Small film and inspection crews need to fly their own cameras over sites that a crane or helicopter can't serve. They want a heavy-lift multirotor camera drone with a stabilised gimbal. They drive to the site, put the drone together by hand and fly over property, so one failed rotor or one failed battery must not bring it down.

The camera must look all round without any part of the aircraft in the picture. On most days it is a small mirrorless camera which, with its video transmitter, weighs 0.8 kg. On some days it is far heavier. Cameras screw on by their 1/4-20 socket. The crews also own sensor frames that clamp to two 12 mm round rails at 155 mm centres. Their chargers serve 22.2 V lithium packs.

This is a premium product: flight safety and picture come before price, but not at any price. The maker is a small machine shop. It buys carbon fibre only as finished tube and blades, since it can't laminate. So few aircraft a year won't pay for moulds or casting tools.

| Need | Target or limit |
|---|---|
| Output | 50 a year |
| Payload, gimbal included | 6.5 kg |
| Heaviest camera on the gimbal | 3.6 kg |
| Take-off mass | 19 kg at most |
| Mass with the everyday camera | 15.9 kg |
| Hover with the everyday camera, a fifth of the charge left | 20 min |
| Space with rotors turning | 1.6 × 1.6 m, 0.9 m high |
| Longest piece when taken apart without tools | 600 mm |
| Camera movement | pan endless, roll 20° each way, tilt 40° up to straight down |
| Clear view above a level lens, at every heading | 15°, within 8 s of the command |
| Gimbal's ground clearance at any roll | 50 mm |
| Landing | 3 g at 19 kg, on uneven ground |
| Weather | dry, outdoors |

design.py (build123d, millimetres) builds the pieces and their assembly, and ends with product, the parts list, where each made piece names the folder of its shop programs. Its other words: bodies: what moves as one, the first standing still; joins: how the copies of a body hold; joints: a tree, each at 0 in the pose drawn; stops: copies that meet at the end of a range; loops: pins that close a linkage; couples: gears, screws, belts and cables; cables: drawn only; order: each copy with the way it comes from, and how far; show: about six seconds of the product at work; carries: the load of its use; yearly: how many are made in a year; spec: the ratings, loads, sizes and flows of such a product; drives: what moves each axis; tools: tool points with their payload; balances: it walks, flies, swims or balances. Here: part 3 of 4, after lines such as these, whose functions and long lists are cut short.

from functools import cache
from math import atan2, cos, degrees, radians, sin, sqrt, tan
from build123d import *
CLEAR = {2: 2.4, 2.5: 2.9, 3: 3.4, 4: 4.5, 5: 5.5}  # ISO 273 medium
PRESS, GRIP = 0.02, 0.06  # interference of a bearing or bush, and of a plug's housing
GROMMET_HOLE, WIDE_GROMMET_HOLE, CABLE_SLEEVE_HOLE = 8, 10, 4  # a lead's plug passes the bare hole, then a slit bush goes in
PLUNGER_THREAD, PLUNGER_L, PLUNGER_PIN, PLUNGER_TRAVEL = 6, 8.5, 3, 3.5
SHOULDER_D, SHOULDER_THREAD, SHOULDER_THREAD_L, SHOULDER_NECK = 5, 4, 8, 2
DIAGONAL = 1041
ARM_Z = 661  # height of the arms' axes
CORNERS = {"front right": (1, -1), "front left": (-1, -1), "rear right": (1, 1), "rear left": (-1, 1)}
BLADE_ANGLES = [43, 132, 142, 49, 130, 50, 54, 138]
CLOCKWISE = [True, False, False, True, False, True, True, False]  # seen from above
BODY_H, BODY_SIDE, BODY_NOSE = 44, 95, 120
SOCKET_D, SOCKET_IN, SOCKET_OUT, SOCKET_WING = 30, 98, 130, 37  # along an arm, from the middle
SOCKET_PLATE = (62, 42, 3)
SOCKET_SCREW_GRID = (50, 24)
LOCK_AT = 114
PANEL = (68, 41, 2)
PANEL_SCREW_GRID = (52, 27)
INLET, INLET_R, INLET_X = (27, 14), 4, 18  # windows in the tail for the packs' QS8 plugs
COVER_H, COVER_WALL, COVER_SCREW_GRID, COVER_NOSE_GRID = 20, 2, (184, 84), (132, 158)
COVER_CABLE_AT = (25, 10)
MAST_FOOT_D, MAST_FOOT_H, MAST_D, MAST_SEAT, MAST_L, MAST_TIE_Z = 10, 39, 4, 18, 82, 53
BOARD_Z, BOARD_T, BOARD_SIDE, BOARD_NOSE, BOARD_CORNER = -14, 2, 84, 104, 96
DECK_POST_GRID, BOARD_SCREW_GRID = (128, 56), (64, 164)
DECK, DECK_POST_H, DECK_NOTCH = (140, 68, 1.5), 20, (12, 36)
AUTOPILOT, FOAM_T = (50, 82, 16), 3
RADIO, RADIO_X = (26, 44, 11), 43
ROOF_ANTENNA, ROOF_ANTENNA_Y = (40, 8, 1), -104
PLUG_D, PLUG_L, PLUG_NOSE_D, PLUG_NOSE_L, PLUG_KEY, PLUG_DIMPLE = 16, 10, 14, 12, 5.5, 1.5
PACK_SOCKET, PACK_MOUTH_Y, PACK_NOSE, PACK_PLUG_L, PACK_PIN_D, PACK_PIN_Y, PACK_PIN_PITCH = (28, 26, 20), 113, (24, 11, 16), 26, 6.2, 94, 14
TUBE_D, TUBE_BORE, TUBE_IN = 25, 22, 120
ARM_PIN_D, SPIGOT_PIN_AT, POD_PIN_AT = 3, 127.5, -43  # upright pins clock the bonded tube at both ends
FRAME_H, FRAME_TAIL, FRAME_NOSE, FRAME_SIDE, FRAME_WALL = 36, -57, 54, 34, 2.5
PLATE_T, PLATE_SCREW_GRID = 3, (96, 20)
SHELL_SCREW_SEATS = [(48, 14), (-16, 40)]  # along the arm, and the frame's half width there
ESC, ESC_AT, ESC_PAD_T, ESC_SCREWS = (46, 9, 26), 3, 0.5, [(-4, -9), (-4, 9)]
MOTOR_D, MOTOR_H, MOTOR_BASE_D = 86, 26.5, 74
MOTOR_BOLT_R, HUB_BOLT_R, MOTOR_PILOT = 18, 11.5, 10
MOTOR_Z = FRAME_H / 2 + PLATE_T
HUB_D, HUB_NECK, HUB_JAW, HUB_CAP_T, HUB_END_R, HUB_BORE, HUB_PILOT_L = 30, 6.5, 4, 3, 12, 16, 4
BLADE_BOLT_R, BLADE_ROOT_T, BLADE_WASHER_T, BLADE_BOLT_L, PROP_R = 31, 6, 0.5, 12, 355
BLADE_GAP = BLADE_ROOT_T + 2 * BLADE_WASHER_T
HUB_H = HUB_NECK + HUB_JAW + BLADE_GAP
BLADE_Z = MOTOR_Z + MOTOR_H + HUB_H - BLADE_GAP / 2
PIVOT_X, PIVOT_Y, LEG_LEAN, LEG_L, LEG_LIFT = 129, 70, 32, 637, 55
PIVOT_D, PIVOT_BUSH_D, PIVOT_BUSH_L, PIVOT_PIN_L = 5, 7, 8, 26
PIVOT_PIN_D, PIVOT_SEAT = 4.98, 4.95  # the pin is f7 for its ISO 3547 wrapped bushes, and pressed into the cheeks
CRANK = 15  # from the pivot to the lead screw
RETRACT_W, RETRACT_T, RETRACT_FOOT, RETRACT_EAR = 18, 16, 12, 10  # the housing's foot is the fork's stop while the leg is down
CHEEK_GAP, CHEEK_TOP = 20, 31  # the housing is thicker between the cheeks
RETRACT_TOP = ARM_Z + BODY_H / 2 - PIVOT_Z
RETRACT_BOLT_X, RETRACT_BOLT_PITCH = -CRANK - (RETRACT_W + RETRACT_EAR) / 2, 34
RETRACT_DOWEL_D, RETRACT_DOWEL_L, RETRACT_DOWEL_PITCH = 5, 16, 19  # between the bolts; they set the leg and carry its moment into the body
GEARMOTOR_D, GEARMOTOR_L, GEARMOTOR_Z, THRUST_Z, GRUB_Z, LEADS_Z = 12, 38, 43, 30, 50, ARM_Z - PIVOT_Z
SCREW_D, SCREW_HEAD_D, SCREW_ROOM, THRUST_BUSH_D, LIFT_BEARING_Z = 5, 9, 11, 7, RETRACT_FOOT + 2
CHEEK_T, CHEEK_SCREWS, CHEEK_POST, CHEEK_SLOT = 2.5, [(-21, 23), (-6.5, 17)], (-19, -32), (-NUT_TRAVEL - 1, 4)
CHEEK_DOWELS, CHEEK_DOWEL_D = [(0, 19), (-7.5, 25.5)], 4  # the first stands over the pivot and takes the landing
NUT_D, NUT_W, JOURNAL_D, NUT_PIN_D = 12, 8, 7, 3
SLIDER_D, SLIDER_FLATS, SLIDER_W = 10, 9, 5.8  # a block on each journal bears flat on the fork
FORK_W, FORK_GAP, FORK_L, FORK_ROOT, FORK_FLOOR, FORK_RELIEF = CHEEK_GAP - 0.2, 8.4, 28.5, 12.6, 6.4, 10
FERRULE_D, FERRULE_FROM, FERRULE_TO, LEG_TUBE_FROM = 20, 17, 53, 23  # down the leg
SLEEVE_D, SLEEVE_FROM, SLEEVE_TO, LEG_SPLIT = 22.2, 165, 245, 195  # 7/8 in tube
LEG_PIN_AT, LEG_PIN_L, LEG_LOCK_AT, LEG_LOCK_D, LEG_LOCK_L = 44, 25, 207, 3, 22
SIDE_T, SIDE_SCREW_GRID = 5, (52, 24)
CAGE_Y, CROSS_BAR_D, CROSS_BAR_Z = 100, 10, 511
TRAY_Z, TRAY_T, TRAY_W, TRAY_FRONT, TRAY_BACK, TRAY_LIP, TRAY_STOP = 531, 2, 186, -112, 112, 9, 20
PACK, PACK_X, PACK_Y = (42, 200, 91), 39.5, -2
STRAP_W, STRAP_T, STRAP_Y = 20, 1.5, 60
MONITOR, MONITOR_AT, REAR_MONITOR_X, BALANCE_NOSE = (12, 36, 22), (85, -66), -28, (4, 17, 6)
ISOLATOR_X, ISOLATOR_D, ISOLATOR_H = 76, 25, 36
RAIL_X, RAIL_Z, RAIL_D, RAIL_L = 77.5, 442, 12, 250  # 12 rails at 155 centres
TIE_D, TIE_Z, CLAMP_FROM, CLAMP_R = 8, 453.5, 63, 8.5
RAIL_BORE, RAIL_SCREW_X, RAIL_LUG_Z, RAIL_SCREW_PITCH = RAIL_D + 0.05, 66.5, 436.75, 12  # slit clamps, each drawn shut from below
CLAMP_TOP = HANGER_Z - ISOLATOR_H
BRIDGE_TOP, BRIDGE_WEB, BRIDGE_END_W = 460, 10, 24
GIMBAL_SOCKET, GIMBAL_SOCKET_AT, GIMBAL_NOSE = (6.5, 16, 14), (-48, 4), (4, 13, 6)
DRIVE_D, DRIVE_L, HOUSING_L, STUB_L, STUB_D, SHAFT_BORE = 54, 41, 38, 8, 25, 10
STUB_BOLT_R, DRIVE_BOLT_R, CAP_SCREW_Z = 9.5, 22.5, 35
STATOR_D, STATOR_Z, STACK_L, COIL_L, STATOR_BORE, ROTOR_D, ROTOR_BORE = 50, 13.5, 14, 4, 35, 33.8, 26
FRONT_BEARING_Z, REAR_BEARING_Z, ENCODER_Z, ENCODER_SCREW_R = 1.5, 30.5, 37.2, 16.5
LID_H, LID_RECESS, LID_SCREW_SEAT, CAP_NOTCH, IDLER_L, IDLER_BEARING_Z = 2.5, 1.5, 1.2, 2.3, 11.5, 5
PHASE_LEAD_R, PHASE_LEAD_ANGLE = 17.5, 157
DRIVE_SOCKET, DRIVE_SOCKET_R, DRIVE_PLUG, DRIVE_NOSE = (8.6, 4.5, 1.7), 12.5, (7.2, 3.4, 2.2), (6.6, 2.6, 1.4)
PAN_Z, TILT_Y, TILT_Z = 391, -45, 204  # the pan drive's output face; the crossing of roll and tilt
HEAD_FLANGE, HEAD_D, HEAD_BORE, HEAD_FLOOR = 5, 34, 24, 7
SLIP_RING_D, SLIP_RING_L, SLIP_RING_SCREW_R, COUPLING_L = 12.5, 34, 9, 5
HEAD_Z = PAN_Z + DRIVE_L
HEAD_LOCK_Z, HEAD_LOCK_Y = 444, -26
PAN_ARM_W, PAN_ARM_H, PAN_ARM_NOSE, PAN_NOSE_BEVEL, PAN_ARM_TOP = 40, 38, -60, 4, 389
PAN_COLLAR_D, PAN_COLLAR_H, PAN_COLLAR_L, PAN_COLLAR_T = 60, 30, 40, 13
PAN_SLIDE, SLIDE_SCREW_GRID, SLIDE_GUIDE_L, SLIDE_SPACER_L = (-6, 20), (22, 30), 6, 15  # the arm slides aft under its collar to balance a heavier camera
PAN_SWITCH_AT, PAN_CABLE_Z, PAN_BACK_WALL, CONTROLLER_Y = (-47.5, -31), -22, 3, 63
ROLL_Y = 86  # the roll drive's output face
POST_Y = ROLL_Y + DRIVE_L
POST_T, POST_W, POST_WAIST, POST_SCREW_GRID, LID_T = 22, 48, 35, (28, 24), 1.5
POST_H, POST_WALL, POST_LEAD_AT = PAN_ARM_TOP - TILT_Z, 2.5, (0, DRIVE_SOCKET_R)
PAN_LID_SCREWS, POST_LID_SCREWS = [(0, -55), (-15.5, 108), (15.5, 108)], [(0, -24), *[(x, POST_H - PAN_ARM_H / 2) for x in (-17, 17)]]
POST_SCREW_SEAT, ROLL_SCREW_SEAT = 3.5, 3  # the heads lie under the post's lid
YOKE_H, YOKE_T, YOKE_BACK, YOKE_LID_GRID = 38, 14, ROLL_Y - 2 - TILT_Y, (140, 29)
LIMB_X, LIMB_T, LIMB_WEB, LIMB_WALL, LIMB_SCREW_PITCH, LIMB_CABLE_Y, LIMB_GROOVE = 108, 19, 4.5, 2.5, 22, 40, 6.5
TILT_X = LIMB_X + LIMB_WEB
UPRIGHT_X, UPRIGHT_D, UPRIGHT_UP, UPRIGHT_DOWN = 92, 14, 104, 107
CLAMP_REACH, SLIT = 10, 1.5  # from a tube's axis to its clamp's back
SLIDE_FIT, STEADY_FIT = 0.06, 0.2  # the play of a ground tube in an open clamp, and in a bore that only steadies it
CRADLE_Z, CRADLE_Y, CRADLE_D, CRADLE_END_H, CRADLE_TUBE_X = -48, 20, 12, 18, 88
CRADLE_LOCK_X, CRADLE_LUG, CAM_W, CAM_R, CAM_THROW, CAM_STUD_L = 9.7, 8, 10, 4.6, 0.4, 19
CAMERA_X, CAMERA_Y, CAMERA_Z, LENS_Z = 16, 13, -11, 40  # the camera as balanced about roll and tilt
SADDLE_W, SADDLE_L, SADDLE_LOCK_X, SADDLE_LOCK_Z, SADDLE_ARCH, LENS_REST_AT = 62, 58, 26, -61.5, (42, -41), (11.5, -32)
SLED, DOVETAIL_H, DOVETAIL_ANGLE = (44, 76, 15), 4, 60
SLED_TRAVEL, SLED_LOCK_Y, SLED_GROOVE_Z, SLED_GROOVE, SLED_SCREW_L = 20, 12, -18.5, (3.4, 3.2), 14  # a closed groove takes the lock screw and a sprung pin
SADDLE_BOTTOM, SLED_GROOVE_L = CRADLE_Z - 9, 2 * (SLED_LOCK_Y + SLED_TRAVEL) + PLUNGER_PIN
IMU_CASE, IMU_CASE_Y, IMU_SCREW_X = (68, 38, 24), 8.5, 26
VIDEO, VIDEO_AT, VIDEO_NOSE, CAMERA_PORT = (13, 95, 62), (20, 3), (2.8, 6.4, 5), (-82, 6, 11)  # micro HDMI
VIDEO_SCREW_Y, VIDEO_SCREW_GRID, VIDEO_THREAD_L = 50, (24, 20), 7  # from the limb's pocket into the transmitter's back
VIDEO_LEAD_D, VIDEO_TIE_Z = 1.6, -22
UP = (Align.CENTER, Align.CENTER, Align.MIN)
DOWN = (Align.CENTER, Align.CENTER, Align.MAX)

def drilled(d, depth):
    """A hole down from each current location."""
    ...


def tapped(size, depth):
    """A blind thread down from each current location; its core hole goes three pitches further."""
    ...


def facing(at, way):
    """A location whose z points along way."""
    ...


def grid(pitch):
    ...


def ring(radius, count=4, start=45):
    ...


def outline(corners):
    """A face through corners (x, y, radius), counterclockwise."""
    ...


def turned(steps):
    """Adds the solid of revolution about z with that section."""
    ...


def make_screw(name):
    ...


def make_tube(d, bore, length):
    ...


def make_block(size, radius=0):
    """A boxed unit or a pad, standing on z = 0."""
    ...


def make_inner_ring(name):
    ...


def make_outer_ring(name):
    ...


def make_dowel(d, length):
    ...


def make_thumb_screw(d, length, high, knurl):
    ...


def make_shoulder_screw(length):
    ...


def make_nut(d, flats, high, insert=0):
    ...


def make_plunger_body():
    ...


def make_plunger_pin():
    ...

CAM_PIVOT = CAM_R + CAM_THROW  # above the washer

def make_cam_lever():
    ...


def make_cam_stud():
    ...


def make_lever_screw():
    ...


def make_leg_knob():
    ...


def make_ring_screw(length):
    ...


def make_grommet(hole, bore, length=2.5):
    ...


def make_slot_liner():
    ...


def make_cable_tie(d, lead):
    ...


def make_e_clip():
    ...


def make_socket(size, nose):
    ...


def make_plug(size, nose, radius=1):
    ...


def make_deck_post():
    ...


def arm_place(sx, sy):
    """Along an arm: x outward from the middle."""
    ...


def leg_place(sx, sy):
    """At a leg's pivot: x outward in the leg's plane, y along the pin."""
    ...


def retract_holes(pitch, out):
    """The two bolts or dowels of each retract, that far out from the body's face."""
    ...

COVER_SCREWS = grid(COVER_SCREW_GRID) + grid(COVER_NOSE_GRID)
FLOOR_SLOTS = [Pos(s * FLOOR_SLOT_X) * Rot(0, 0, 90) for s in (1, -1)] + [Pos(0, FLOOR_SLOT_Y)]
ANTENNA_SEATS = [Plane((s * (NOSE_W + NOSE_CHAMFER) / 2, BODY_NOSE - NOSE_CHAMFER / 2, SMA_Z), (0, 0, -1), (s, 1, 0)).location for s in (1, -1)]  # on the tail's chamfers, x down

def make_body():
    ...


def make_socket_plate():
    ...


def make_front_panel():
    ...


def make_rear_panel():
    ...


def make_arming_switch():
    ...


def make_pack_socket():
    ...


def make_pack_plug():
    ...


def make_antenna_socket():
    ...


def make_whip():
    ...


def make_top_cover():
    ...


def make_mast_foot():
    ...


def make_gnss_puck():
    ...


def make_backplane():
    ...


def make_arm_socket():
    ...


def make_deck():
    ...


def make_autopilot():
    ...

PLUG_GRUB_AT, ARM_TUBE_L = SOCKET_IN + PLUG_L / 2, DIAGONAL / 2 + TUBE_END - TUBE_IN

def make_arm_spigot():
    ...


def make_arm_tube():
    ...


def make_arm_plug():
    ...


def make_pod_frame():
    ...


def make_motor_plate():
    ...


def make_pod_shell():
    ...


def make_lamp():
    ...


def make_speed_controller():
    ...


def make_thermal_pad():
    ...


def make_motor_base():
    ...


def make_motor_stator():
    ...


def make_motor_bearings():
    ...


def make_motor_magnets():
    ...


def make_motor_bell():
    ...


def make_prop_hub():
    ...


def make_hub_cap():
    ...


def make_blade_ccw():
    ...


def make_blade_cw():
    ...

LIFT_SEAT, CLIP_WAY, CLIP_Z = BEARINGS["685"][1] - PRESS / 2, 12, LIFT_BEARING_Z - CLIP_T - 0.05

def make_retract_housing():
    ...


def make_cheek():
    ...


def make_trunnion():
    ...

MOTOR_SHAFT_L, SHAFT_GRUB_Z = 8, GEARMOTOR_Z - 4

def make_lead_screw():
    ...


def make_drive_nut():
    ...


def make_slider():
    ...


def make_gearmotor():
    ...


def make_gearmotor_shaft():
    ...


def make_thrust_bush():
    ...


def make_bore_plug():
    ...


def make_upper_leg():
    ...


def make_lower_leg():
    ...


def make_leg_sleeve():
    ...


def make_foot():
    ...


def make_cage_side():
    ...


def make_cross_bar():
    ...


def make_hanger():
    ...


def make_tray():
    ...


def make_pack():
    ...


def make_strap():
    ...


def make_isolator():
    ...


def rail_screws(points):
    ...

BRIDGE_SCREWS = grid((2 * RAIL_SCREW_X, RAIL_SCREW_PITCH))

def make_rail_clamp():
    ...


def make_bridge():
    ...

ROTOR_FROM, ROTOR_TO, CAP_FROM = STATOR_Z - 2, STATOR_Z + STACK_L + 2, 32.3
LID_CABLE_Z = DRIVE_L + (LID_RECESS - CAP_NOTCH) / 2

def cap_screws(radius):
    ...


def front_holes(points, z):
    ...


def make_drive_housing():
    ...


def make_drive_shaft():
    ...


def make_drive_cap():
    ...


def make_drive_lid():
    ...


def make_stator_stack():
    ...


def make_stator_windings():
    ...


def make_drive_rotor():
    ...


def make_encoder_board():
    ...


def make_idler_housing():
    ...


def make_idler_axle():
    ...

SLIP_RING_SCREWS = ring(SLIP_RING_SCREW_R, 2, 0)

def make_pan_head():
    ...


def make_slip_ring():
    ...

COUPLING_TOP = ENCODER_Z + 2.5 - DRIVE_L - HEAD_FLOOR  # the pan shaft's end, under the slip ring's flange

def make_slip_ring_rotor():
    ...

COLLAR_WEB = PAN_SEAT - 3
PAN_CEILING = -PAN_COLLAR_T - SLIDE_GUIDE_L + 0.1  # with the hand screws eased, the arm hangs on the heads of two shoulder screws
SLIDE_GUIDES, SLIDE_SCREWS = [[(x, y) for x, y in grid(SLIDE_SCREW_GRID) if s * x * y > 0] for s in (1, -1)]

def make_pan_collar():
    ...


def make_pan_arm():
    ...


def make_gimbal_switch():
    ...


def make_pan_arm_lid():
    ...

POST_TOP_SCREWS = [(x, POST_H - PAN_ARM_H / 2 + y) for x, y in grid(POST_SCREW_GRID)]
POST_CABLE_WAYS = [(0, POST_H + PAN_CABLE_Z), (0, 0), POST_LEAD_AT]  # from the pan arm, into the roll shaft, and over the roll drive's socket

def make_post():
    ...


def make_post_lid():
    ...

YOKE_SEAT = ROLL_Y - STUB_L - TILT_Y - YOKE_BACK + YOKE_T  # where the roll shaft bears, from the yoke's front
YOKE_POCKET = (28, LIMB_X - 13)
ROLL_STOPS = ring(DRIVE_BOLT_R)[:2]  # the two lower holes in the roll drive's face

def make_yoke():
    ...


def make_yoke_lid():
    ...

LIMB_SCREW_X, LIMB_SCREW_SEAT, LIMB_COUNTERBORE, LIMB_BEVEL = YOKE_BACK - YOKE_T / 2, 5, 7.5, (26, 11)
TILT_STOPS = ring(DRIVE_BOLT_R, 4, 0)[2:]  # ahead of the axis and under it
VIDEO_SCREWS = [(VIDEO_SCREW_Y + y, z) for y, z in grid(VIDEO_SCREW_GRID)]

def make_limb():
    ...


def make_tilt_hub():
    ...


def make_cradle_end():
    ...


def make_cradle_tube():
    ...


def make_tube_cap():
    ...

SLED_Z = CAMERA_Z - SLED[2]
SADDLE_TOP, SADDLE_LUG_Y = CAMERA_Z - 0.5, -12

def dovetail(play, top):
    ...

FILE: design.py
def make_saddle():
    end, (arch_w, arch_z), (rest_x, rest_z) = SADDLE_L / 2, SADDLE_ARCH, LENS_REST_AT
    with BuildPart() as saddle:  # under the lens axis, z from the tilt axis
        with Locations((0, 0, SADDLE_BOTTOM)):
            Box(SADDLE_W, SADDLE_L, SADDLE_TOP - SADDLE_BOTTOM, align=UP)
        with Locations((0, (SADDLE_LUG_Y - end) / 2, SADDLE_BOTTOM)):
            Box(SADDLE_W, end + SADDLE_LUG_Y, 9, align=DOWN)
        extrude(dovetail(0.1, SADDLE_TOP), end, both=True, mode=Mode.SUBTRACT)
        with Locations((0, 0, arch_z)):
            Box(arch_w, SADDLE_L, -SADDLE_BOTTOM, align=DOWN, mode=Mode.SUBTRACT)  # the tube's scale is read between its two cheeks
        with BuildSketch(Plane.XY.offset(SLED_Z)):  # lightening
            RectangleRounded(arch_w - 1, SADDLE_L - 8, 5.5)
        extrude(amount=arch_z - SLED_Z, mode=Mode.SUBTRACT)
        for s, play in ((-1, SLIDE_FIT), (1, STEADY_FIT)):  # the front tube is clamped
            with Locations(facing((SADDLE_W / 2, s * CRADLE_Y, CRADLE_Z), (1, 0, 0))):
                drilled(CRADLE_D + play, SADDLE_W)
        with Locations((0, -CRADLE_Y, CRADLE_Z)):
            Box(SADDLE_W, SLIT, 20, align=DOWN, mode=Mode.SUBTRACT)
        with Locations([facing((s * SADDLE_LOCK_X, -end, SADDLE_LOCK_Z), (0, -1, 0)) for s in (-1, 1)]):
            drilled(3, end + SADDLE_LUG_Y)
            drilled(CLEAR[3], end - CRADLE_Y)
        for s, d in ((-1, 3), (1, PLUNGER_THREAD)):  # the sled's lock screw and its catch
            with Locations(facing((SADDLE_W / 2, s * SLED_LOCK_Y, SLED_GROOVE_Z), (1, 0, 0))):
                drilled(d, 10)
        for x, d in ((-rest_x, 3), (0, 4), (rest_x, 3)):  # threads for a lens rest
            with Locations(facing((x, -end, rest_z), (0, -1, 0))):
                drilled(d, 5)
        with Locations(front_holes([(s * IMU_SCREW_X, 0) for s in (-1, 1)], SADDLE_BOTTOM)):
            tapped(3, 7)
    return saddle.part


def make_sled():
    with BuildPart() as sled:
        extrude(dovetail(0, CAMERA_Z), SLED[1] / 2, both=True)
        with BuildSketch(Plane.XY.offset(SLED_Z)):
            RectangleRounded(32, SLED[1] - 10, 5.5)
        extrude(amount=SLED[2] - 4, mode=Mode.SUBTRACT)
        with BuildSketch(Plane.XY.offset(CAMERA_Z)):
            SlotCenterToCenter(36, 6.6, rotation=90)  # for a 1/4-20 UNC camera screw
        extrude(amount=-4, mode=Mode.SUBTRACT)
        with BuildSketch(Plane.YZ.offset(SLED[0] / 2)):
            with Locations((0, SLED_GROOVE_Z)):
                SlotOverall(SLED_GROOVE_L, SLED_GROOVE[0])
        extrude(amount=-SLED_GROOVE[1], mode=Mode.SUBTRACT)
    return sled.part


def make_camera_screw():
    with BuildPart() as screw:
        turned([(0, -9), (6.35, -9, 0.6), (6.35, 0), (14, 0), (14, 3.5, 0.8), (0, 3.5)])
        with Locations((0, 0, 3.5)):
            Box(14, 1.6, 1.6, align=DOWN, mode=Mode.SUBTRACT)
    return screw.part


def make_imu_case():
    screws = [(s * IMU_SCREW_X, -IMU_CASE_Y) for s in (-1, 1)]
    with BuildPart() as case:  # z = 0 on its top; the board slides in from behind
        Box(*IMU_CASE, align=DOWN)
        fillet(case.edges().filter_by(Axis.Z), 4)
        with BuildSketch(Plane.XY.offset(-2)):
            RectangleRounded(IMU_CASE[0] - 4, IMU_CASE[1] - 4, 2)
            with Locations([(x * 1.1, y) for x, y in screws]):
                SlotOverall(15, 10, mode=Mode.SUBTRACT)
        extrude(amount=4 - IMU_CASE[2], mode=Mode.SUBTRACT)
        with Locations((0, IMU_CASE[1] / 2, 2 - IMU_CASE[2])):
            Box(28, 6, 12, align=UP, mode=Mode.SUBTRACT)  # also the cable's way
        with Locations((0, -IMU_CASE[1] / 2, -IMU_CASE[2] / 2)):
            Box(12, 6, 5, mode=Mode.SUBTRACT)  # service port
        with Locations(front_holes(screws, -IMU_CASE[2])):
            drilled(CLEAR[3], IMU_CASE[2])
            drilled(6.5, IMU_CASE[2] - 4)
    return case.part


def make_camera():
    with BuildPart() as camera:  # about its tripod socket
        front = [(-82, 0, 5), (50, 0, 5), (50, 62, 6), (40, 73, 8), (-60, 76, 10), (-82, 68, 8)]
        extrude(Plane.XZ * outline(front), 21, both=True)
        fillet(camera.edges().group_by(Axis.Y)[0] + camera.edges().group_by(Axis.Y)[-1], 4)
        with BuildPart() as grip:
            with BuildSketch(Plane.XY.offset(1)):
                with Locations((-66, -22)):
                    RectangleRounded(35, 54, 15)
            extrude(amount=72)
            fillet(grip.edges().group_by(Axis.Z)[-1], 10)
            fillet(grip.edges().group_by(Axis.Z)[0], 3)
        with BuildPart() as finder:
            extrude(Plane.XZ * outline([(-30, 56, 0), (30, 56, 0), (18, 91, 10), (-18, 91, 10)]), 27, both=True)
            fillet(finder.edges().group_by(Axis.Y)[0], 4)
        with Locations((0, 27, 74)):
            Box(36, 14, 24)  # eyecup
        with Locations((-8, 21, 31)):
            Box(84, 7, 50)  # screen
        with Locations((0, 6, 91)):
            Box(20, 20, 4)  # flash shoe
        with Locations((-39, 2, 70)):
            Cylinder(11, 16, align=UP)  # mode dial
        with Locations((36, 2, 68)):
            Cylinder(9, 16, align=UP)  # drive dial
        with Locations((-66, -33, 70)):
            Cylinder(5.5, 5, align=UP)  # shutter button
        with Locations((-84, 0, 60), (52, 0, 56)):
            Box(7, 3, 8)  # strap lugs
        with Locations(facing((0, -20, LENS_Z), (0, -1, 0))):
            Cylinder(31, 10, align=UP)  # Micro Four Thirds mount
        with Locations(facing((0, 0, 0), (0, 0, -1))):
            drilled(6.35, 6.5)
        with Locations(Pos(CAMERA_PORT) * Rot(0, -90, 0)):
            Box(*VIDEO_NOSE, align=DOWN, mode=Mode.SUBTRACT)
    return camera.part


def make_lens():
    with BuildPart() as lens:
        turned([(0, 0), (55, 0), (55, 8), (56, 8), (56, 24, 1), (51, 24), (51, 27), (52, 27), (52, 36, 1), (47, 36), (47, 41), (0, 41)])
    return lens.part


def make_lens_cap():
    with BuildPart() as cap:
        turned([(0, 0), (46, 0), (46, 5, 1), (40, 5), (40, 4), (0, 4)])
    return cap.part


TRANSMITTER_PORT = Pos(2, -10, -VIDEO[2] / 2) * Rot(180, 0, 0)
TRANSMITTER_THREADS = [(VIDEO[0] / 2, y - VIDEO_AT[0], z - VIDEO_AT[1]) for y, z in VIDEO_SCREWS]


def make_video_transmitter():
    with BuildPart() as case:
        Box(*VIDEO)
        fillet(case.edges().filter_by(Axis.X), 4)
        chamfer(case.faces().sort_by(Axis.X)[0].edges(), 1.5)
        with Locations((-VIDEO[0] / 2, 0, 0)), GridLocations(0, 8, 1, 8):
            Box(2, 2.5, 40, mode=Mode.SUBTRACT)  # cooling grooves
        with Locations(TRANSMITTER_PORT):
            Box(*VIDEO_NOSE, align=DOWN, mode=Mode.SUBTRACT)
        with Locations((VIDEO[0] / 2, LIMB_CABLE_Y - VIDEO_AT[0], -VIDEO_AT[1])):
            Box(8, 6, 3.5, mode=Mode.SUBTRACT)  # supply socket
        with Locations([facing(at, (1, 0, 0)) for at in TRANSMITTER_THREADS]):
            drilled(3, VIDEO_THREAD_L)
        with Locations((0, -VIDEO[1] / 2, -4)):
            Box(2, 4, 16, mode=Mode.SUBTRACT)  # slot in its front edge
    return case.part


def make_video_antenna():
    with BuildPart() as antenna:  # z = 0 at its root, x = 0 on the transmitter
        Box(8, 10, 32, align=(Align.MIN, Align.CENTER, Align.MAX))
        extrude(Plane.XZ * outline([(-3, -58, 2), (10, -58, 2), (15, -30, 3), (3, -30, 2)]), 4, both=True)
    return antenna.part


# ---------------------------------------------------------------- places of all copies
BODY = Pos(0, 0, ARM_Z)
ARMS = [BODY * arm_place(*corner) for corner in CORNERS.values()]
ALONG = Plane.YZ.location  # z along x, y up
KEYED = [arm * ALONG * Rot(0, 0, 0 if CLOCKWISE[2 * k] else 180) for k, arm in enumerate(ARMS)]  # the clocking flat lies left or right, by the hand of the upper rotor
PODS = [arm * Pos(DIAGONAL / 2) for arm in ARMS]
SEATS = [pod * Rot(flip, 0, 0) for pod in PODS for flip in (0, 180)]  # upper, then lower
MOTORS = [seat * Pos(0, 0, MOTOR_Z) for seat in SEATS]
SPINS = [Pos(PODS[k // 2].position) * Rot(0, 0, angle) for k, angle in enumerate(BLADE_ANGLES)]
BELLS = [spin * Rot(180 * (k % 2), 0, 0) * Pos(0, 0, MOTOR_Z) for k, spin in enumerate(SPINS)]
HUBS = [bell * Pos(0, 0, MOTOR_H) for bell in BELLS]
RETRACTS = [leg_place(*corner) for corner in CORNERS.values()]
SCREW_AXES = [retract * Pos(-CRANK) for retract in RETRACTS]
LEGS = [retract * Rot(0, -LEG_LEAN, 0) for retract in RETRACTS]
PANELS = [BODY * Rot(0, 0, turn) * Plane.XZ.offset(BODY_NOSE).location for turn in (0, 180)]
ROOF = BODY * Pos(0, 0, BODY_H / 2)
MAST = ROOF * Pos(0, 0, COVER_H)
BOARD_TOP = BODY * Pos(0, 0, BOARD_Z + BOARD_T)
DECK_TOP = BOARD_TOP * Pos(0, 0, DECK_POST_H + DECK[2])
HALF_TURNS = [Rot(0, 0, 0), Rot(0, 0, 180)]
CAGE_CORNERS = [Pos(0, y) * turn for y in (-CAGE_Y, CAGE_Y) for turn in HALF_TURNS]
PACKS = [Pos(s * PACK_X, 0, TRAY_Z + TRAY_T) for s in (1, -1)]
MONITORS = [Pos(*MONITOR_AT, TRAY_Z + TRAY_T), Pos(REAR_MONITOR_X, TRAY_BACK + MONITOR[0] / 2, TRAY_Z + 2 * TRAY_T) * Rot(0, 0, 90)]
GIMBAL_LEAD = Pos(*GIMBAL_SOCKET_AT, BRIDGE_TOP + GIMBAL_SOCKET[0] / 2) * Rot(0, 90, 0)
CROSSING = Pos(0, TILT_Y, TILT_Z)
DRIVES = [Pos(0, 0, PAN_Z), Pos(0, ROLL_Y, TILT_Z) * Rot(-90, 0, 0), CROSSING * Pos(TILT_X) * Rot(0, 90, 0)]  # pan, roll, tilt
SHAFTS = [DRIVES[0], DRIVES[1] * Rot(0, 0, 45), DRIVES[2]]
IDLER = CROSSING * Pos(-TILT_X) * Rot(0, -90, 0)
PAN_ARM = Pos(0, 0, PAN_ARM_TOP)
POST = Pos(0, POST_Y + POST_T, TILT_Z) * Plane.XZ.location
YOKE = CROSSING * Pos(0, YOKE_BACK - YOKE_T) * Rot(-90, 0, 0)
LIMBS = [CROSSING * Plane((s * LIMB_X, 0, 0), (0, 1, 0), (s, 0, 0)).location for s in (1, -1)]
TILT_HUBS = [CROSSING * Pos(s * UPRIGHT_X) * Rot(0, s * 90, 0) for s in (1, -1)]
CRADLE_ENDS = [CROSSING * Pos(s * UPRIGHT_X, 0, CRADLE_Z) * Rot(0, 90 - s * 90, 0) for s in (1, -1)]
SADDLE = CROSSING * Pos(CAMERA_X)
CAMERA = SADDLE * Pos(0, CAMERA_Y, CAMERA_Z)
LENS = CAMERA * facing((0, -30, LENS_Z), (0, -1, 0))
IMU = SADDLE * Pos(0, IMU_CASE_Y, SADDLE_BOTTOM)
TRANSMITTER = CROSSING * Pos(-LIMB_X - LIMB_T - VIDEO[0] / 2, *VIDEO_AT)
FLIP = Rot(180, 0, 0)
ESCS = [seat * Pos(ESC_AT, FRAME_SIDE - FRAME_WALL - ESC_PAD_T) for seat in SEATS]
CAM_SEATS = [CROSSING * Pos(s * (UPRIGHT_X + CRADLE_LOCK_X), -CRADLE_LUG, CRADLE_Z) * Plane.XZ.location for s in (1, -1)]
PLUNGERS = [facing((0, -HEAD_LOCK_Y, HEAD_LOCK_Z), (0, 1, 0)), SADDLE * facing((SADDLE_W / 2, SLED_LOCK_Y, SLED_GROOVE_Z), (1, 0, 0))]  # catches of gimbal and sled
SLIP_RING_SEAT = Pos(0, 0, HEAD_Z + HEAD_FLOOR)
DRIVE_SOCKET_Z = ENCODER_Z + 1 + DRIVE_SOCKET[2]


def blades(clockwise):
    return [spin * Pos(0, 0, BLADE_Z * (1 - 2 * (k % 2))) * turn * Pos(BLADE_BOLT_R) for k, spin in enumerate(SPINS) if CLOCKWISE[k] == clockwise for turn in HALF_TURNS]


def on(places, *spots):
    """Each spot, a location or a point, on each of the places."""
    return [place * (spot if isinstance(spot, Location) else Pos(*spot)) for place in places for spot in spots]


def level(points, z):
    return [(x, y, z) for x, y in points]


def lever(at, angle):
    """A lever screw that faces the nose."""
    return Pos(*at) * Plane.XZ.location * Rot(0, 0, angle)


AT = {
    "Body": [BODY], "Top cover": [ROOF], "Front panel": PANELS[:1], "Rear panel": PANELS[1:],

    "Socket plate": on(KEYED, (0, 0, SOCKET_OUT)),
    "Socket plate screw": on(on(ARMS, Pos(SOCKET_OUT) * ALONG), *level(grid(SOCKET_SCREW_GRID), SOCKET_PLATE[2])),
    "Panel screw": on(PANELS, *level(grid(PANEL_SCREW_GRID), PANEL[2])),
    "Arming switch": on(PANELS[:1], (0, 0, PANEL[2])), "Slot liner": on([BODY * Pos(0, 0, -BODY_H / 2)], *FLOOR_SLOTS),
    "Pack socket": on([BODY], *[(s * INLET_X, PACK_MOUTH_Y) for s in (1, -1)]),
    "Pack plug": on([BODY], *[Pos(s * INLET_X, PACK_MOUTH_Y) * Rot(-90, 0, 0) for s in (1, -1)]),
    "Antenna socket": on([BODY], *ANTENNA_SEATS), "Control antenna": on([BODY], ANTENNA_SEATS[0]), "Telemetry antenna": on([BODY], ANTENNA_SEATS[1]),
    "Roof antenna": on([ROOF], Pos(0, ROOF_ANTENNA_Y, COVER_H - COVER_WALL) * FLIP), "Roof grommet": on([MAST], COVER_CABLE_AT), "Mast tie": on([MAST], (0, 0, MAST_TIE_Z)),
    "Cover screw": on([ROOF], *level(COVER_SCREWS, 2.5)),
    "Mast foot": [MAST], "Mast screw": [MAST * Pos(0, 0, -4) * FLIP], "Mast": on([MAST], (0, 0, MAST_FOOT_H - MAST_SEAT)),
    "GNSS puck": on([MAST], (0, 0, MAST_FOOT_H - MAST_SEAT + MAST_L - 3)),
    "Backplane": on([BODY], (0, 0, BOARD_Z)), "Arm socket": on(ARMS, (BOARD_CORNER, 0, 0)),
    "Board screw": on([BOARD_TOP], *grid(BOARD_SCREW_GRID)), "Deck post": on([BOARD_TOP], *grid(DECK_POST_GRID)),
    "Deck": on([DECK_TOP], (0, 0, -DECK[2])), "Deck screw": on([DECK_TOP], *grid(DECK_POST_GRID)),
    "Damping pad": on([DECK_TOP], *grid((36, 52))), "Autopilot": on([DECK_TOP], (0, 0, FOAM_T)),
    "Control receiver": on([DECK_TOP], (RADIO_X, 0)), "Telemetry radio": on([DECK_TOP], (-RADIO_X, 0)),

    "Arm spigot": KEYED, "Arm plug": on(ARMS, Pos(SOCKET_IN) * ALONG), "Arm tube": on(ARMS, Pos(TUBE_IN) * ALONG),
    "Arm lock screw": on(ARMS, (LOCK_AT, 0, BODY_H / 2)), "Plug grub": on(ARMS, (PLUG_GRUB_AT, 0, PLUG_D / 2 - PLUG_DIMPLE + 6)),
    "Spigot pin": on(ARMS, (SPIGOT_PIN_AT, 0, -14)), "Pod pin": on(PODS, (POD_PIN_AT, 0, -17.5)),
    "Pod frame": PODS, "Pod shell": SEATS, "Lamp": on(PODS, Pos(FRAME_NOSE) * ALONG),
    "Shell screw": on(SEATS, *[facing((x, y + 3, 0), (0, 1, 0)) for x, y in SHELL_SCREW_SEATS]),
    "Speed controller": ESCS, "Thermal pad": ESCS, "Controller screw": on(ESCS, *[facing((x, ESC_PAD_T + FRAME_WALL, z), (0, 1, 0)) for x, z in ESC_SCREWS]),
    "Motor plate": on(SEATS, (0, 0, FRAME_H / 2)), "Plate screw": on(MOTORS, *grid(PLATE_SCREW_GRID)),
    "Motor screw": on(MOTORS, *front_holes(ring(MOTOR_BOLT_R), -PLATE_T)),
    "Motor base": MOTORS, "Motor stator": MOTORS, "Motor bearings": MOTORS, "Motor bell": BELLS, "Motor magnets": BELLS,
    "Prop hub": HUBS, "Hub cap": on(HUBS, (0, 0, HUB_H)), "Hub screw": on(HUBS, *level(ring(HUB_BOLT_R), HUB_H + HUB_CAP_T)),
    "Blade bolt": on(HUBS, *level(ring(BLADE_BOLT_R, 2, 0), HUB_H + HUB_CAP_T)), "Blade CW": blades(True), "Blade CCW": blades(False),
    "Blade washer": on(HUBS, *[(x, y, z) for z in (HUB_H - BLADE_GAP, HUB_H - BLADE_WASHER_T) for x, y in ring(BLADE_BOLT_R, 2, 0)]),
    "Blade nut": on(HUBS, *front_holes(ring(BLADE_BOLT_R, 2, 0), HUB_NECK)),

    "Retract housing": RETRACTS, "Retract bolt": retract_holes(RETRACT_BOLT_PITCH, RETRACT_T), "Retract dowel": retract_holes(RETRACT_DOWEL_PITCH, -RETRACT_DOWEL_L / 2),
    "Cheek": on(RETRACTS, *[Plane.XZ.offset(y).location for y in (CHEEK_GAP / 2, -CHEEK_GAP / 2 - CHEEK_T)]),
    "Cheek screw": on(RETRACTS, *[facing((x, s * (CHEEK_GAP / 2 + CHEEK_T), z), (0, s, 0)) for s in (-1, 1) for x, z in (*CHEEK_SCREWS, CHEEK_POST)]),
    "Cheek spacer": on(RETRACTS, facing((CHEEK_POST[0], -CHEEK_GAP / 2, CHEEK_POST[1]), (0, 1, 0))),
    "Cheek dowel": on(RETRACTS, *[facing((x, -PIVOT_PIN_L / 2, z), (0, 1, 0)) for x, z in CHEEK_DOWELS]),
    "Pivot pin": on(RETRACTS, facing((0, -PIVOT_PIN_L / 2, 0), (0, 1, 0))), "Pivot bush": on(RETRACTS, *[facing((0, s * (FORK_W / 2 - PIVOT_BUSH_L), 0), (0, s, 0)) for s in (-1, 1)]),
    "Slider": on(SCREW_AXES, *[Plane((0, s * (NUT_W + CHEEK_GAP - 2 * SLIDER_W) / 4, 0), (1, 0, 0), (0, s, 0)).location for s in (-1, 1)]),
    "Gearmotor": on(SCREW_AXES, (0, 0, GEARMOTOR_Z)), "Gearmotor shaft": on(SCREW_AXES, (0, 0, GEARMOTOR_Z)),
    "Gearmotor grub": on(SCREW_AXES, facing((GEARMOTOR_D / 2 + 3, 0, GRUB_Z), (1, 0, 0))), "Shaft grub": on(SCREW_AXES, facing((4, 0, SHAFT_GRUB_Z), (1, 0, 0))),
    "Lead screw": SCREW_AXES, "Thrust bush": on(SCREW_AXES, (0, 0, THRUST_Z)), "Thrust clip": on(SCREW_AXES, Pos(0, 0, CLIP_Z) * Rot(0, 0, 90)),
    "Lift bearing outer": on(SCREW_AXES, (0, 0, LIFT_BEARING_Z)), "Lift bearing inner": on(SCREW_AXES, (0, 0, LIFT_BEARING_Z)),
    "Drive nut": on(SCREW_AXES, Plane.XZ.location), "Bore plug": on(SCREW_AXES, (0, 0, RETRACT_TOP)),
    "Trunnion": LEGS, "Upper leg": LEGS, "Leg sleeve": LEGS, "Lower leg": LEGS, "Foot": on(LEGS, (0, 0, -LEG_L)),
    "Leg pin": on(LEGS, Pos(-FERRULE_D / 2, 0, -LEG_PIN_AT) * Rot(0, -90, 0)), "Leg knob": on(LEGS, Pos(FERRULE_D / 2, 0, -LEG_PIN_AT) * Rot(0, 90, 0)),
    "Leg lock screw": on(LEGS, Pos(SLEEVE_D / 2, 0, -LEG_LOCK_AT) * Rot(0, 90, 0)),

    "Cage side": on(HALF_TURNS, Pos(BODY_SIDE) * ALONG),
    "Cage screw": on(on(HALF_TURNS, Pos(BODY_SIDE + SIDE_T) * ALONG), *[(x, ARM_Z + z) for x, z in grid(SIDE_SCREW_GRID)]),
    "Cross bar": [Pos(0, y, CROSS_BAR_Z) * ALONG for y in (-CAGE_Y, CAGE_Y)],
    "Cross bar screw": on(CAGE_CORNERS, Pos(BODY_SIDE + SIDE_T, 0, CROSS_BAR_Z) * ALONG),
    "Hanger": CAGE_CORNERS, "Tray": [Pos(0, 0, TRAY_Z)], "Hanger screw": on(CAGE_CORNERS, (ISOLATOR_X, 0, TRAY_Z + TRAY_T)),
    "Pack": on(PACKS, (0, PACK_Y)), "Strap": on(PACKS, (0, -STRAP_Y), (0, STRAP_Y)),
    "Cell monitor": MONITORS, "Balance plug": on(MONITORS, (0, 0, MONITOR[2])), "Gimbal socket": [GIMBAL_LEAD], "Gimbal plug": on([GIMBAL_LEAD], (0, 0, GIMBAL_SOCKET[2])),
    "Isolator": on(CAGE_CORNERS, (ISOLATOR_X, 0, CLAMP_TOP)), "Rail clamp": CAGE_CORNERS,
    "Rail": [facing((s * RAIL_X, -RAIL_L / 2, RAIL_Z), (0, 1, 0)) for s in (1, -1)],
    "Tie rod": [Pos(-RAIL_X - CLAMP_R, y, TIE_Z) * ALONG for y in (-CAGE_Y, CAGE_Y)],
    "Bridge": [Pos()], "Rail screw": rail_screws(BRIDGE_SCREWS) + on(CAGE_CORNERS, *rail_screws([(RAIL_SCREW_X, 0)])), "Catch body": PLUNGERS, "Catch pin": PLUNGERS,

    "Drive housing": DRIVES, "Drive cap": DRIVES, "Drive shaft": SHAFTS, "Cap screw": on(DRIVES, *cap_screws(DRIVE_D / 2)),
    "Stator stack": on(DRIVES, (0, 0, STATOR_Z)), "Stator windings": on(DRIVES, (0, 0, STATOR_Z)), "Drive rotor": on(DRIVES, (0, 0, STATOR_Z)),
    "Output bearing outer": on(DRIVES, (0, 0, FRONT_BEARING_Z)), "Output bearing inner": on(DRIVES, (0, 0, FRONT_BEARING_Z)),
    "Rear bearing outer": on(DRIVES, (0, 0, REAR_BEARING_Z)) + on([IDLER], (0, 0, IDLER_BEARING_Z)),
    "Rear bearing inner": on(DRIVES, (0, 0, REAR_BEARING_Z)) + on([IDLER], (0, 0, IDLER_BEARING_Z)),
    "Encoder magnet": on(DRIVES, (0, 0, ENCODER_Z)), "Encoder board": on(DRIVES, (0, 0, ENCODER_Z)),
    "Encoder screw": on(DRIVES, *level(ring(ENCODER_SCREW_R, 2, 65), ENCODER_Z + 1)),
    "Drive plug": [DRIVES[k] * Pos(0, s * DRIVE_SOCKET_R, DRIVE_SOCKET_Z) for k, s in ((0, 1), (1, -1), (2, 1), (2, -1))],
    "Pan head": [Pos(0, 0, HEAD_Z)], "Head screw": on([Pos(0, 0, HEAD_Z)], *level(ring(DRIVE_BOLT_R), HEAD_FLANGE - 3)),
    "Slip ring": [SLIP_RING_SEAT], "Slip ring rotor": [SLIP_RING_SEAT], "Slip ring screw": on([SLIP_RING_SEAT], *level(SLIP_RING_SCREWS, 1.5)),
    "Slip ring coupling": on([SLIP_RING_SEAT], (0, 0, COUPLING_TOP - COUPLING_L)),
    "Pan collar": [PAN_ARM], "Slide guide": on([PAN_ARM], *front_holes(SLIDE_GUIDES, -PAN_COLLAR_T - SLIDE_GUIDE_L)),
    "Slide spacer": on([PAN_ARM], *front_holes(SLIDE_SCREWS, PAN_CEILING)), "Slide screw": on([PAN_ARM], *front_holes(SLIDE_SCREWS, PAN_CEILING - SLIDE_SPACER_L)),
    "Gimbal switch": on([PAN_ARM], facing((-PAN_ARM_W / 2, *PAN_SWITCH_AT), (-1, 0, 0))),
    "Pan arm": [PAN_ARM], "Pan arm lid": on([PAN_ARM], (0, 0, -PAN_ARM_H - LID_T)), "Gimbal controller": on([PAN_ARM], Pos(0, CONTROLLER_Y, -2) * FLIP),
    "Shaft screw": on(SHAFTS[:2], *front_holes(ring(STUB_BOLT_R, 4, 0), -STUB_L - 3)),
    "Lid screw": on([PAN_ARM], *front_holes(PAN_LID_SCREWS, -PAN_ARM_H - LID_T)) + on([POST], *front_holes(POST_LID_SCREWS, -LID_T))
    + on([YOKE], *front_holes(grid(YOKE_LID_GRID), -LID_T)),
    "Post": [POST], "Post lid": on([POST], (0, 0, -LID_T)),
    "Post screw": on([POST], *front_holes(POST_TOP_SCREWS, POST_SCREW_SEAT)), "Roll drive screw": on([POST], *front_holes(ring(DRIVE_BOLT_R), ROLL_SCREW_SEAT)),
    "Yoke": [YOKE], "Yoke lid": on([YOKE], (0, 0, -LID_T)), "Limb": LIMBS,
    "Limb screw": on(LIMBS, *[(LIMB_SCREW_X, k * LIMB_SCREW_PITCH / 2, LIMB_SCREW_SEAT) for k in (-1, 1)]),
    "Tilt drive screw": on(LIMBS, *front_holes(ring(DRIVE_BOLT_R), 0)),
    "Drive lid": on(DRIVES[2:], (0, 0, DRIVE_L)), "Drive lid screw": on(DRIVES[2:], *level(ring(DRIVE_BOLT_R), DRIVE_L + LID_SCREW_SEAT)),
    "Stop screw": on(DRIVES[1:2], *front_holes(ROLL_STOPS, 0)) + on(LIMBS[:1], *front_holes(TILT_STOPS, 0)),
    "Idler housing": [IDLER], "Idler axle": [IDLER], "Tilt hub": TILT_HUBS, "Tilt hub screw": on(TILT_HUBS, *front_holes(ring(STUB_BOLT_R, 2, 90), -CLAMP_REACH)),
    "Upright": on([CROSSING], *[(s * UPRIGHT_X, 0, -UPRIGHT_DOWN) for s in (1, -1)]), "Tube cap": on([CROSSING], *[(s * UPRIGHT_X, 0, -UPRIGHT_DOWN) for s in (1, -1)]),
    "Cradle end": CRADLE_ENDS, "Cradle tube": on([CROSSING], *[Pos(0, s * CRADLE_Y, CRADLE_Z) * ALONG for s in (-1, 1)]),
    "Cam washer": CAM_SEATS, "Cam lever": on(CAM_SEATS, (0, 0, 0.5 + CAM_PIVOT)), "Cam stud": on(CAM_SEATS, (0, 0, 0.5 + CAM_PIVOT)), "Cam nut": on(CAM_SEATS, Pos(0, 0, -2 * CRADLE_LUG) * FLIP),
    "Saddle": [SADDLE], "Sled": [SADDLE], "Sled screw": on([SADDLE], facing((SLED[0] / 2 - SLED_GROOVE[1] + SLED_SCREW_L, -SLED_LOCK_Y, SLED_GROOVE_Z), (1, 0, 0))),
    "Lever screw": [lever((0, HEAD_LOCK_Y, HEAD_LOCK_Z), -90)] + on([SADDLE], *[lever((s * SADDLE_LOCK_X, -SADDLE_L / 2, SADDLE_LOCK_Z), 90 - s * 70) for s in (1, -1)]),
    "IMU case": [IMU], "IMU board": on([IMU], (0, 0, 2 - IMU_CASE[2])), "IMU screw": on([SADDLE], *front_holes([(s * IMU_SCREW_X, 0) for s in (-1, 1)], SADDLE_BOTTOM - 4)),
    "Camera": [CAMERA], "Camera screw": [CAMERA * Pos(0, 0, -4) * FLIP], "Lens": [LENS], "Lens cap": on([LENS], (0, 0, 41)),
    "Video plug": [CAMERA * Pos(CAMERA_PORT) * Rot(0, -90, 0), TRANSMITTER * TRANSMITTER_PORT],
    "Long grommet": on(RETRACTS, facing((RETRACT_BOLT_X - RETRACT_EAR / 2, 0, LEADS_Z), (-1, 0, 0))) + on([YOKE], *[facing((s * LIMB_X, 0, YOKE_T / 2), (s, 0, 0)) for s in (1, -1)]),
    "Grommet": on([YOKE], *[facing((s * YOKE_POCKET[1], 0, YOKE_T / 2), (-s, 0, 0)) for s in (1, -1)])
    + on(LIMBS[:1], (LIMB_CABLE_Y, 0, LIMB_T)) + on(LIMBS[1:], *front_holes([(LIMB_CABLE_Y, 0)], LIMB_T - LIMB_WALL)),
    "Wide grommet": on([PAN_ARM], *front_holes([(0, 0)], COLLAR_WEB), facing((0, POST_Y - PAN_BACK_WALL, PAN_CABLE_Z), (0, -1, 0)))
    + on([POST], *front_holes(POST_CABLE_WAYS, POST_T - POST_WALL)) + on([YOKE], *front_holes([(0, 0)], YOKE_SEAT - 3)),
    "Cable sleeve": on(DRIVES, (*ring(PHASE_LEAD_R, 1, PHASE_LEAD_ANGLE)[0], CAP_FROM - 0.3)) + on(DRIVES[2:], facing((0, DRIVE_D / 2 - 5, LID_CABLE_Z), (0, 1, 0))),
    "Video transmitter": [TRANSMITTER], "Video antenna": on([TRANSMITTER], (VIDEO[0] / 2, -38, -VIDEO[2] / 2 + 4)),
    "Video screw": on(LIMBS[1:], *front_holes(VIDEO_SCREWS, LIMB_T - LIMB_WALL)), "Video tie": [CROSSING * Pos(-UPRIGHT_X, 0, VIDEO_TIE_Z) * Rot(0, 180, 0)],
}
SCREWS = {  # all are set with medium-strength threadlocker
    "Socket plate screw": "ISO7380 M3x8", "Panel screw": "ISO7380 M3x8", "Cover screw": "ISO7380 M3x8", "Mast screw": "ISO7380 M4x12", "Board screw": "ISO7380 M3x8", "Deck screw": "ISO7380 M3x6",
    "Shell screw": "ISO7380 M3x8", "Plate screw": "ISO10642 M3x8", "Motor screw": "ISO7380 M4x10", "Hub screw": "ISO7380 M3x25", "Controller screw": "ISO7380 M2.5x8", "Plug grub": "ISO4026 M3x6",
    "Retract bolt": "ISO4762 M5x25", "Cheek screw": "ISO7380 M3x10", "Gearmotor grub": "ISO4026 M3x3", "Shaft grub": "ISO4026 M2x3",
    "Cage screw": "ISO7380 M4x10", "Cross bar screw": "ISO7380 M4x12", "Hanger screw": "ISO7380 M4x40", "Rail screw": "ISO7380 M3x12", "Slip ring screw": "ISO7045 M2x6",
    "Cap screw": "ISO7380 M2.5x6", "Encoder screw": "ISO7045 M2x5", "Head screw": "ISO4762 M2.5x8", "Shaft screw": "ISO4762 M3x10", "Lid screw": "ISO7380 M2.5x6",
    "Post screw": "ISO4762 M3x25", "Roll drive screw": "ISO4762 M2.5x25", "Limb screw": "ISO4762 M4x12", "Tilt drive screw": "ISO10642 M3x10", "Drive lid screw": "ISO7380 M2.5x6",
    "Tilt hub screw": "ISO4762 M3x30", "IMU screw": "ISO4762 M3x10", "Stop screw": "ISO4762 M3x4", "Video screw": "ISO7380 M3x8",
}


def copies(name, piece=None):
    """The piece at each of its places; a screw is made from its size."""
    piece = make_screw(SCREWS[name]) if piece is None else piece
    return [place * piece for place in AT[name]]


if __name__ == "__main__":
    assembly = Compound(children=[
        *copies("Body", make_body()),  # Body
        *copies("Top cover", make_top_cover()),  # Top cover
        *copies("Front panel", make_front_panel()),  # Front panel
        *copies("Rear panel", make_rear_panel()),  # Rear panel
        *copies("Socket plate", make_socket_plate()),  # Socket plate
        *copies("Socket plate screw"),  # Socket plate screw
        *copies("Panel screw"),  # Panel screw
        *copies("Arming switch", make_arming_switch()),  # Arming switch
        *copies("Slot liner", make_slot_liner()),  # Slot liner
        *copies("Pack socket", make_pack_socket()),  # Pack socket
        *copies("Pack plug", make_pack_plug()),  # Pack plug
        *copies("Antenna socket", make_antenna_socket()),  # Antenna socket
        *copies("Control antenna", make_whip()),  # Control antenna
        *copies("Telemetry antenna", make_whip()),  # Telemetry antenna
        *copies("Roof antenna", make_block(ROOF_ANTENNA, 1)),  # Roof antenna
        *copies("Roof grommet", make_grommet(WIDE_GROMMET_HOLE, 3.1)),  # Roof grommet
        *copies("Cover screw"),  # Cover screw
        *copies("Mast foot", make_mast_foot()),  # Mast foot
        *copies("Mast screw"),  # Mast screw
        *copies("Mast", make_tube(MAST_D, 2, MAST_L)),  # Mast
        *copies("Mast tie", make_cable_tie(MAST_D, 3)),  # Mast tie
        *copies("GNSS puck", make_gnss_puck()),  # GNSS puck
        *copies("Backplane", make_backplane()),  # Backplane
        *copies("Arm socket", make_arm_socket()),  # Arm socket
        *copies("Board screw"),  # Board screw
        *copies("Deck post", make_deck_post()),  # Deck post
        *copies("Deck", make_deck()),  # Deck
        *copies("Deck screw"),  # Deck screw
        *copies("Damping pad", make_block((12, 12, FOAM_T))),  # Damping pad
        *copies("Autopilot", make_autopilot()),  # Autopilot
        *copies("Control receiver", make_block(RADIO, 2)),  # Control receiver
        *copies("Telemetry radio", make_block(RADIO, 2)),  # Telemetry radio
        *copies("Arm spigot", make_arm_spigot()),  # Arm spigot
        *copies("Arm plug", make_arm_plug()),  # Arm plug
        *copies("Plug grub"),  # Plug grub
        *copies("Arm tube", make_arm_tube()),  # Arm tube
        *copies("Spigot pin", make_dowel(ARM_PIN_D, 28)),  # Spigot pin
        *copies("Pod pin", make_dowel(ARM_PIN_D, 35)),  # Pod pin
        *copies("Arm lock screw", make_thumb_screw(5, 16, 11.5, 4)),  # Arm lock screw
        *copies("Pod frame", make_pod_frame()),  # Pod frame
        *copies("Pod shell", make_pod_shell()),  # Pod shell
        *copies("Lamp", make_lamp()),  # Lamp
        *copies("Shell screw"),  # Shell screw
        *copies("Speed controller", make_speed_controller()),  # Speed controller
        *copies("Thermal pad", make_thermal_pad()),  # Thermal pad
        *copies("Controller screw"),  # Controller screw
        *copies("Motor plate", make_motor_plate()),  # Motor plate
        *copies("Plate screw"),  # Plate screw
        *copies("Motor screw"),  # Motor screw
        *copies("Motor base", make_motor_base()),  # Motor base
        *copies("Motor stator", make_motor_stator()),  # Motor stator
        *copies("Motor bearings", make_motor_bearings()),  # Motor bearings
        *copies("Motor bell", make_motor_bell()),  # Motor bell
        *copies("Motor magnets", make_motor_magnets()),  # Motor magnets
        *copies("Prop hub", make_prop_hub()),  # Prop hub
        *copies("Hub cap", make_hub_cap()),  # Hub cap
        *copies("Hub screw"),  # Hub screw
        *copies("Blade bolt", make_shoulder_screw(BLADE_BOLT_L)),  # Blade bolt
        *copies("Blade washer", make_tube(16, SHOULDER_D + 0.1, BLADE_WASHER_T)),  # Blade washer
        *copies("Blade nut", make_nut(4, 7, 3.2, 1.8)),  # Blade nut
        *copies("Blade CW", make_blade_cw()),  # Blade CW
        *copies("Blade CCW", make_blade_ccw()),  # Blade CCW
        *copies("Retract housing", make_retract_housing()),  # Retract housing
        *copies("Retract bolt"),  # Retract bolt
        *copies("Retract dowel", make_dowel(RETRACT_DOWEL_D, RETRACT_DOWEL_L)),  # Retract dowel
        *copies("Cheek", make_cheek()),  # Cheek
        *copies("Cheek screw"),  # Cheek screw
        *copies("Cheek spacer", make_tube(6, 3, CHEEK_GAP)),  # Cheek spacer
        *copies("Cheek dowel", make_dowel(CHEEK_DOWEL_D, PIVOT_PIN_L)),  # Cheek dowel
        *copies("Pivot pin", make_dowel(PIVOT_PIN_D, PIVOT_PIN_L)),  # Pivot pin
        *copies("Pivot bush", make_tube(PIVOT_BUSH_D + 2 * PRESS, PIVOT_D + 0.03, PIVOT_BUSH_L)),  # Pivot bush
        *copies("Gearmotor", make_gearmotor()),  # Gearmotor
        *copies("Gearmotor shaft", make_gearmotor_shaft()),  # Gearmotor shaft
        *copies("Gearmotor grub"),  # Gearmotor grub
        *copies("Shaft grub"),  # Shaft grub
        *copies("Lead screw", make_lead_screw()),  # Lead screw
        *copies("Thrust bush", make_thrust_bush()),  # Thrust bush
        *copies("Thrust clip", make_e_clip()),  # Thrust clip
        *copies("Lift bearing outer", make_outer_ring("685")),  # Lift bearing outer
        *copies("Lift bearing inner", make_inner_ring("685")),  # Lift bearing inner
        *copies("Drive nut", make_drive_nut()),  # Drive nut
        *copies("Slider", make_slider()),  # Slider
        *copies("Bore plug", make_bore_plug()),  # Bore plug
        *copies("Trunnion", make_trunnion()),  # Trunnion
        *copies("Upper leg", make_upper_leg()),  # Upper leg
        *copies("Leg sleeve", make_leg_sleeve()),  # Leg sleeve
        *copies("Lower leg", make_lower_leg()),  # Lower leg
        *copies("Foot", make_foot()),  # Foot
        *copies("Leg pin", make_ring_screw(LEG_PIN_L)),  # Leg pin
        *copies("Leg knob", make_leg_knob()),  # Leg knob
        *copies("Leg lock screw", make_ring_screw(LEG_LOCK_L)),  # Leg lock screw
        *copies("Cage side", make_cage_side()),  # Cage side
        *copies("Cage screw"),  # Cage screw
        *copies("Cross bar", make_cross_bar()),  # Cross bar
        *copies("Cross bar screw"),  # Cross bar screw
        *copies("Hanger", make_hanger()),  # Hanger
        *copies("Tray", make_tray()),  # Tray
        *copies("Hanger screw"),  # Hanger screw
        *copies("Pack", make_pack()),  # Pack
        *copies("Strap", make_strap()),  # Strap
        *copies("Cell monitor", make_socket(MONITOR, BALANCE_NOSE)),  # Cell monitor
        *copies("Balance plug", make_plug((12, 18, 12), BALANCE_NOSE)),  # Balance plug
        *copies("Gimbal socket", make_socket(GIMBAL_SOCKET, GIMBAL_NOSE)),  # Gimbal socket
        *copies("Gimbal plug", make_plug((6, 15, 10), GIMBAL_NOSE)),  # Gimbal plug
        *copies("Isolator", make_isolator()),  # Isolator
        *copies("Rail clamp", make_rail_clamp()),  # Rail clamp
        *copies("Rail", make_tube(RAIL_D, RAIL_D - 2, RAIL_L)),  # Rail
        *copies("Tie rod", make_tube(TIE_D, TIE_D - 2, 2 * (RAIL_X + CLAMP_R))),  # Tie rod
        *copies("Bridge", make_bridge()),  # Bridge
        *copies("Rail screw"),  # Rail screw
        *copies("Catch body", make_plunger_body()),  # Catch body
        *copies("Catch pin", make_plunger_pin()),  # Catch pin
        *copies("Drive housing", make_drive_housing()),  # Drive housing
        *copies("Drive cap", make_drive_cap()),  # Drive cap
        *copies("Drive shaft", make_drive_shaft()),  # Drive shaft
        *copies("Cap screw"),  # Cap screw
        *copies("Stator stack", make_stator_stack()),  # Stator stack
        *copies("Stator windings", make_stator_windings()),  # Stator windings
        *copies("Drive rotor", make_drive_rotor()),  # Drive rotor
        *copies("Output bearing outer", make_outer_ring("6805")),  # Output bearing outer
        *copies("Output bearing inner", make_inner_ring("6805")),  # Output bearing inner
        *copies("Rear bearing outer", make_outer_ring("6802")),  # Rear bearing outer
        *copies("Rear bearing inner", make_inner_ring("6802")),  # Rear bearing inner
        *copies("Encoder magnet", make_tube(17, 12.05, 2.5)),  # Encoder magnet
        *copies("Encoder board", make_encoder_board()),  # Encoder board
        *copies("Encoder screw"),  # Encoder screw
        *copies("Drive plug", make_plug(DRIVE_PLUG, DRIVE_NOSE, 0.5)),  # Drive plug
        *copies("Pan head", make_pan_head()),  # Pan head
        *copies("Head screw"),  # Head screw

        *copies("Slip ring", make_slip_ring()),  # Slip ring
        *copies("Slip ring rotor", make_slip_ring_rotor()),  # Slip ring rotor
        *copies("Slip ring screw"),  # Slip ring screw
        *copies("Slip ring coupling", make_tube(SHAFT_BORE + 0.1, 4.9, COUPLING_L)),  # Slip ring coupling
        *copies("Pan collar", make_pan_collar()),  # Pan collar
        *copies("Slide guide", make_shoulder_screw(SLIDE_GUIDE_L)),  # Slide guide
        *copies("Slide spacer", make_tube(8, 4.3, SLIDE_SPACER_L)),  # Slide spacer
        *copies("Slide screw", make_thumb_screw(4, 30, 9.5, 3.5)),  # Slide screw
        *copies("Gimbal switch", make_gimbal_switch()),  # Gimbal switch
        *copies("Pan arm", make_pan_arm()),  # Pan arm
        *copies("Pan arm lid", make_pan_arm_lid()),  # Pan arm lid
        *copies("Gimbal controller", make_block((32, 60, 10), 4)),  # Gimbal controller
        *copies("Shaft screw"),  # Shaft screw
        *copies("Lid screw"),  # Lid screw
        *copies("Post", make_post()),  # Post
        *copies("Post lid", make_post_lid()),  # Post lid
        *copies("Post screw"),  # Post screw
        *copies("Roll drive screw"),  # Roll drive screw
        *copies("Yoke", make_yoke()),  # Yoke
        *copies("Yoke lid", make_yoke_lid()),  # Yoke lid
        *copies("Limb", make_limb()),  # Limb
        *copies("Limb screw"),  # Limb screw
        *copies("Tilt drive screw"),  # Tilt drive screw
        *copies("Drive lid", make_drive_lid()),  # Drive lid
        *copies("Drive lid screw"),  # Drive lid screw
        *copies("Stop screw"),  # Stop screw
        *copies("Idler housing", make_idler_housing()),  # Idler housing
        *copies("Idler axle", make_idler_axle()),  # Idler axle
        *copies("Tilt hub", make_tilt_hub()),  # Tilt hub
        *copies("Tilt hub screw"),  # Tilt hub screw
        *copies("Upright", make_tube(UPRIGHT_D, UPRIGHT_D - 2, UPRIGHT_UP + UPRIGHT_DOWN)),  # Upright
        *copies("Tube cap", make_tube_cap()),  # Tube cap
        *copies("Cradle end", make_cradle_end()),  # Cradle end
        *copies("Cam lever", make_cam_lever()),  # Cam lever
        *copies("Cam stud", make_cam_stud()),  # Cam stud
        *copies("Cam washer", make_tube(7, 3.2, 0.5)),  # Cam washer
        *copies("Cam nut", make_nut(3, 5.5, 1.5)),  # Cam nut
        *copies("Cradle tube", make_cradle_tube()),  # Cradle tube
        *copies("Saddle", make_saddle()),  # Saddle
        *copies("Sled", make_sled()),  # Sled
        *copies("Sled screw", make_thumb_screw(3, SLED_SCREW_L, 7.5, 2.5)),  # Sled screw
        *copies("Lever screw", make_lever_screw()),  # Lever screw
        *copies("IMU case", make_imu_case()),  # IMU case
        *copies("IMU board", make_block((24, 20, 5), 1)),  # IMU board
        *copies("IMU screw"),  # IMU screw
        *copies("Camera", make_camera()),  # Camera
        *copies("Camera screw", make_camera_screw()),  # Camera screw
        *copies("Lens", make_lens()),  # Lens
        *copies("Lens cap", make_lens_cap()),  # Lens cap
        *copies("Video transmitter", make_video_transmitter()),  # Video transmitter
        *copies("Video antenna", make_video_antenna()),  # Video antenna
        *copies("Video screw"),  # Video screw
        *copies("Video tie", make_cable_tie(UPRIGHT_D, VIDEO_LEAD_D)),  # Video tie
        *copies("Video plug", make_plug((4.5, 9, 10), VIDEO_NOSE)),  # Video plug
        *copies("Grommet", make_grommet(GROMMET_HOLE, 6.2)),  # Grommet
        *copies("Long grommet", make_grommet(GROMMET_HOLE, 6.2, 10)),  # Long grommet
        *copies("Wide grommet", make_grommet(WIDE_GROMMET_HOLE, 8.2)),  # Wide grommet
        *copies("Cable sleeve", make_tube(CABLE_SLEEVE_HOLE + 0.1, 3, 6)),  # Cable sleeve
    ])

# ---------------------------------------------------------------- product
ALU, HARD_ALU, SHEET_ALU = "aluminium 6061-T6", "aluminium 7075-T6", "aluminium 5052-H32"
BLACK, BRIGHT, NYLON, CARBON = "black anodised", "aluminium", "black plastic", "#17181a plastic"
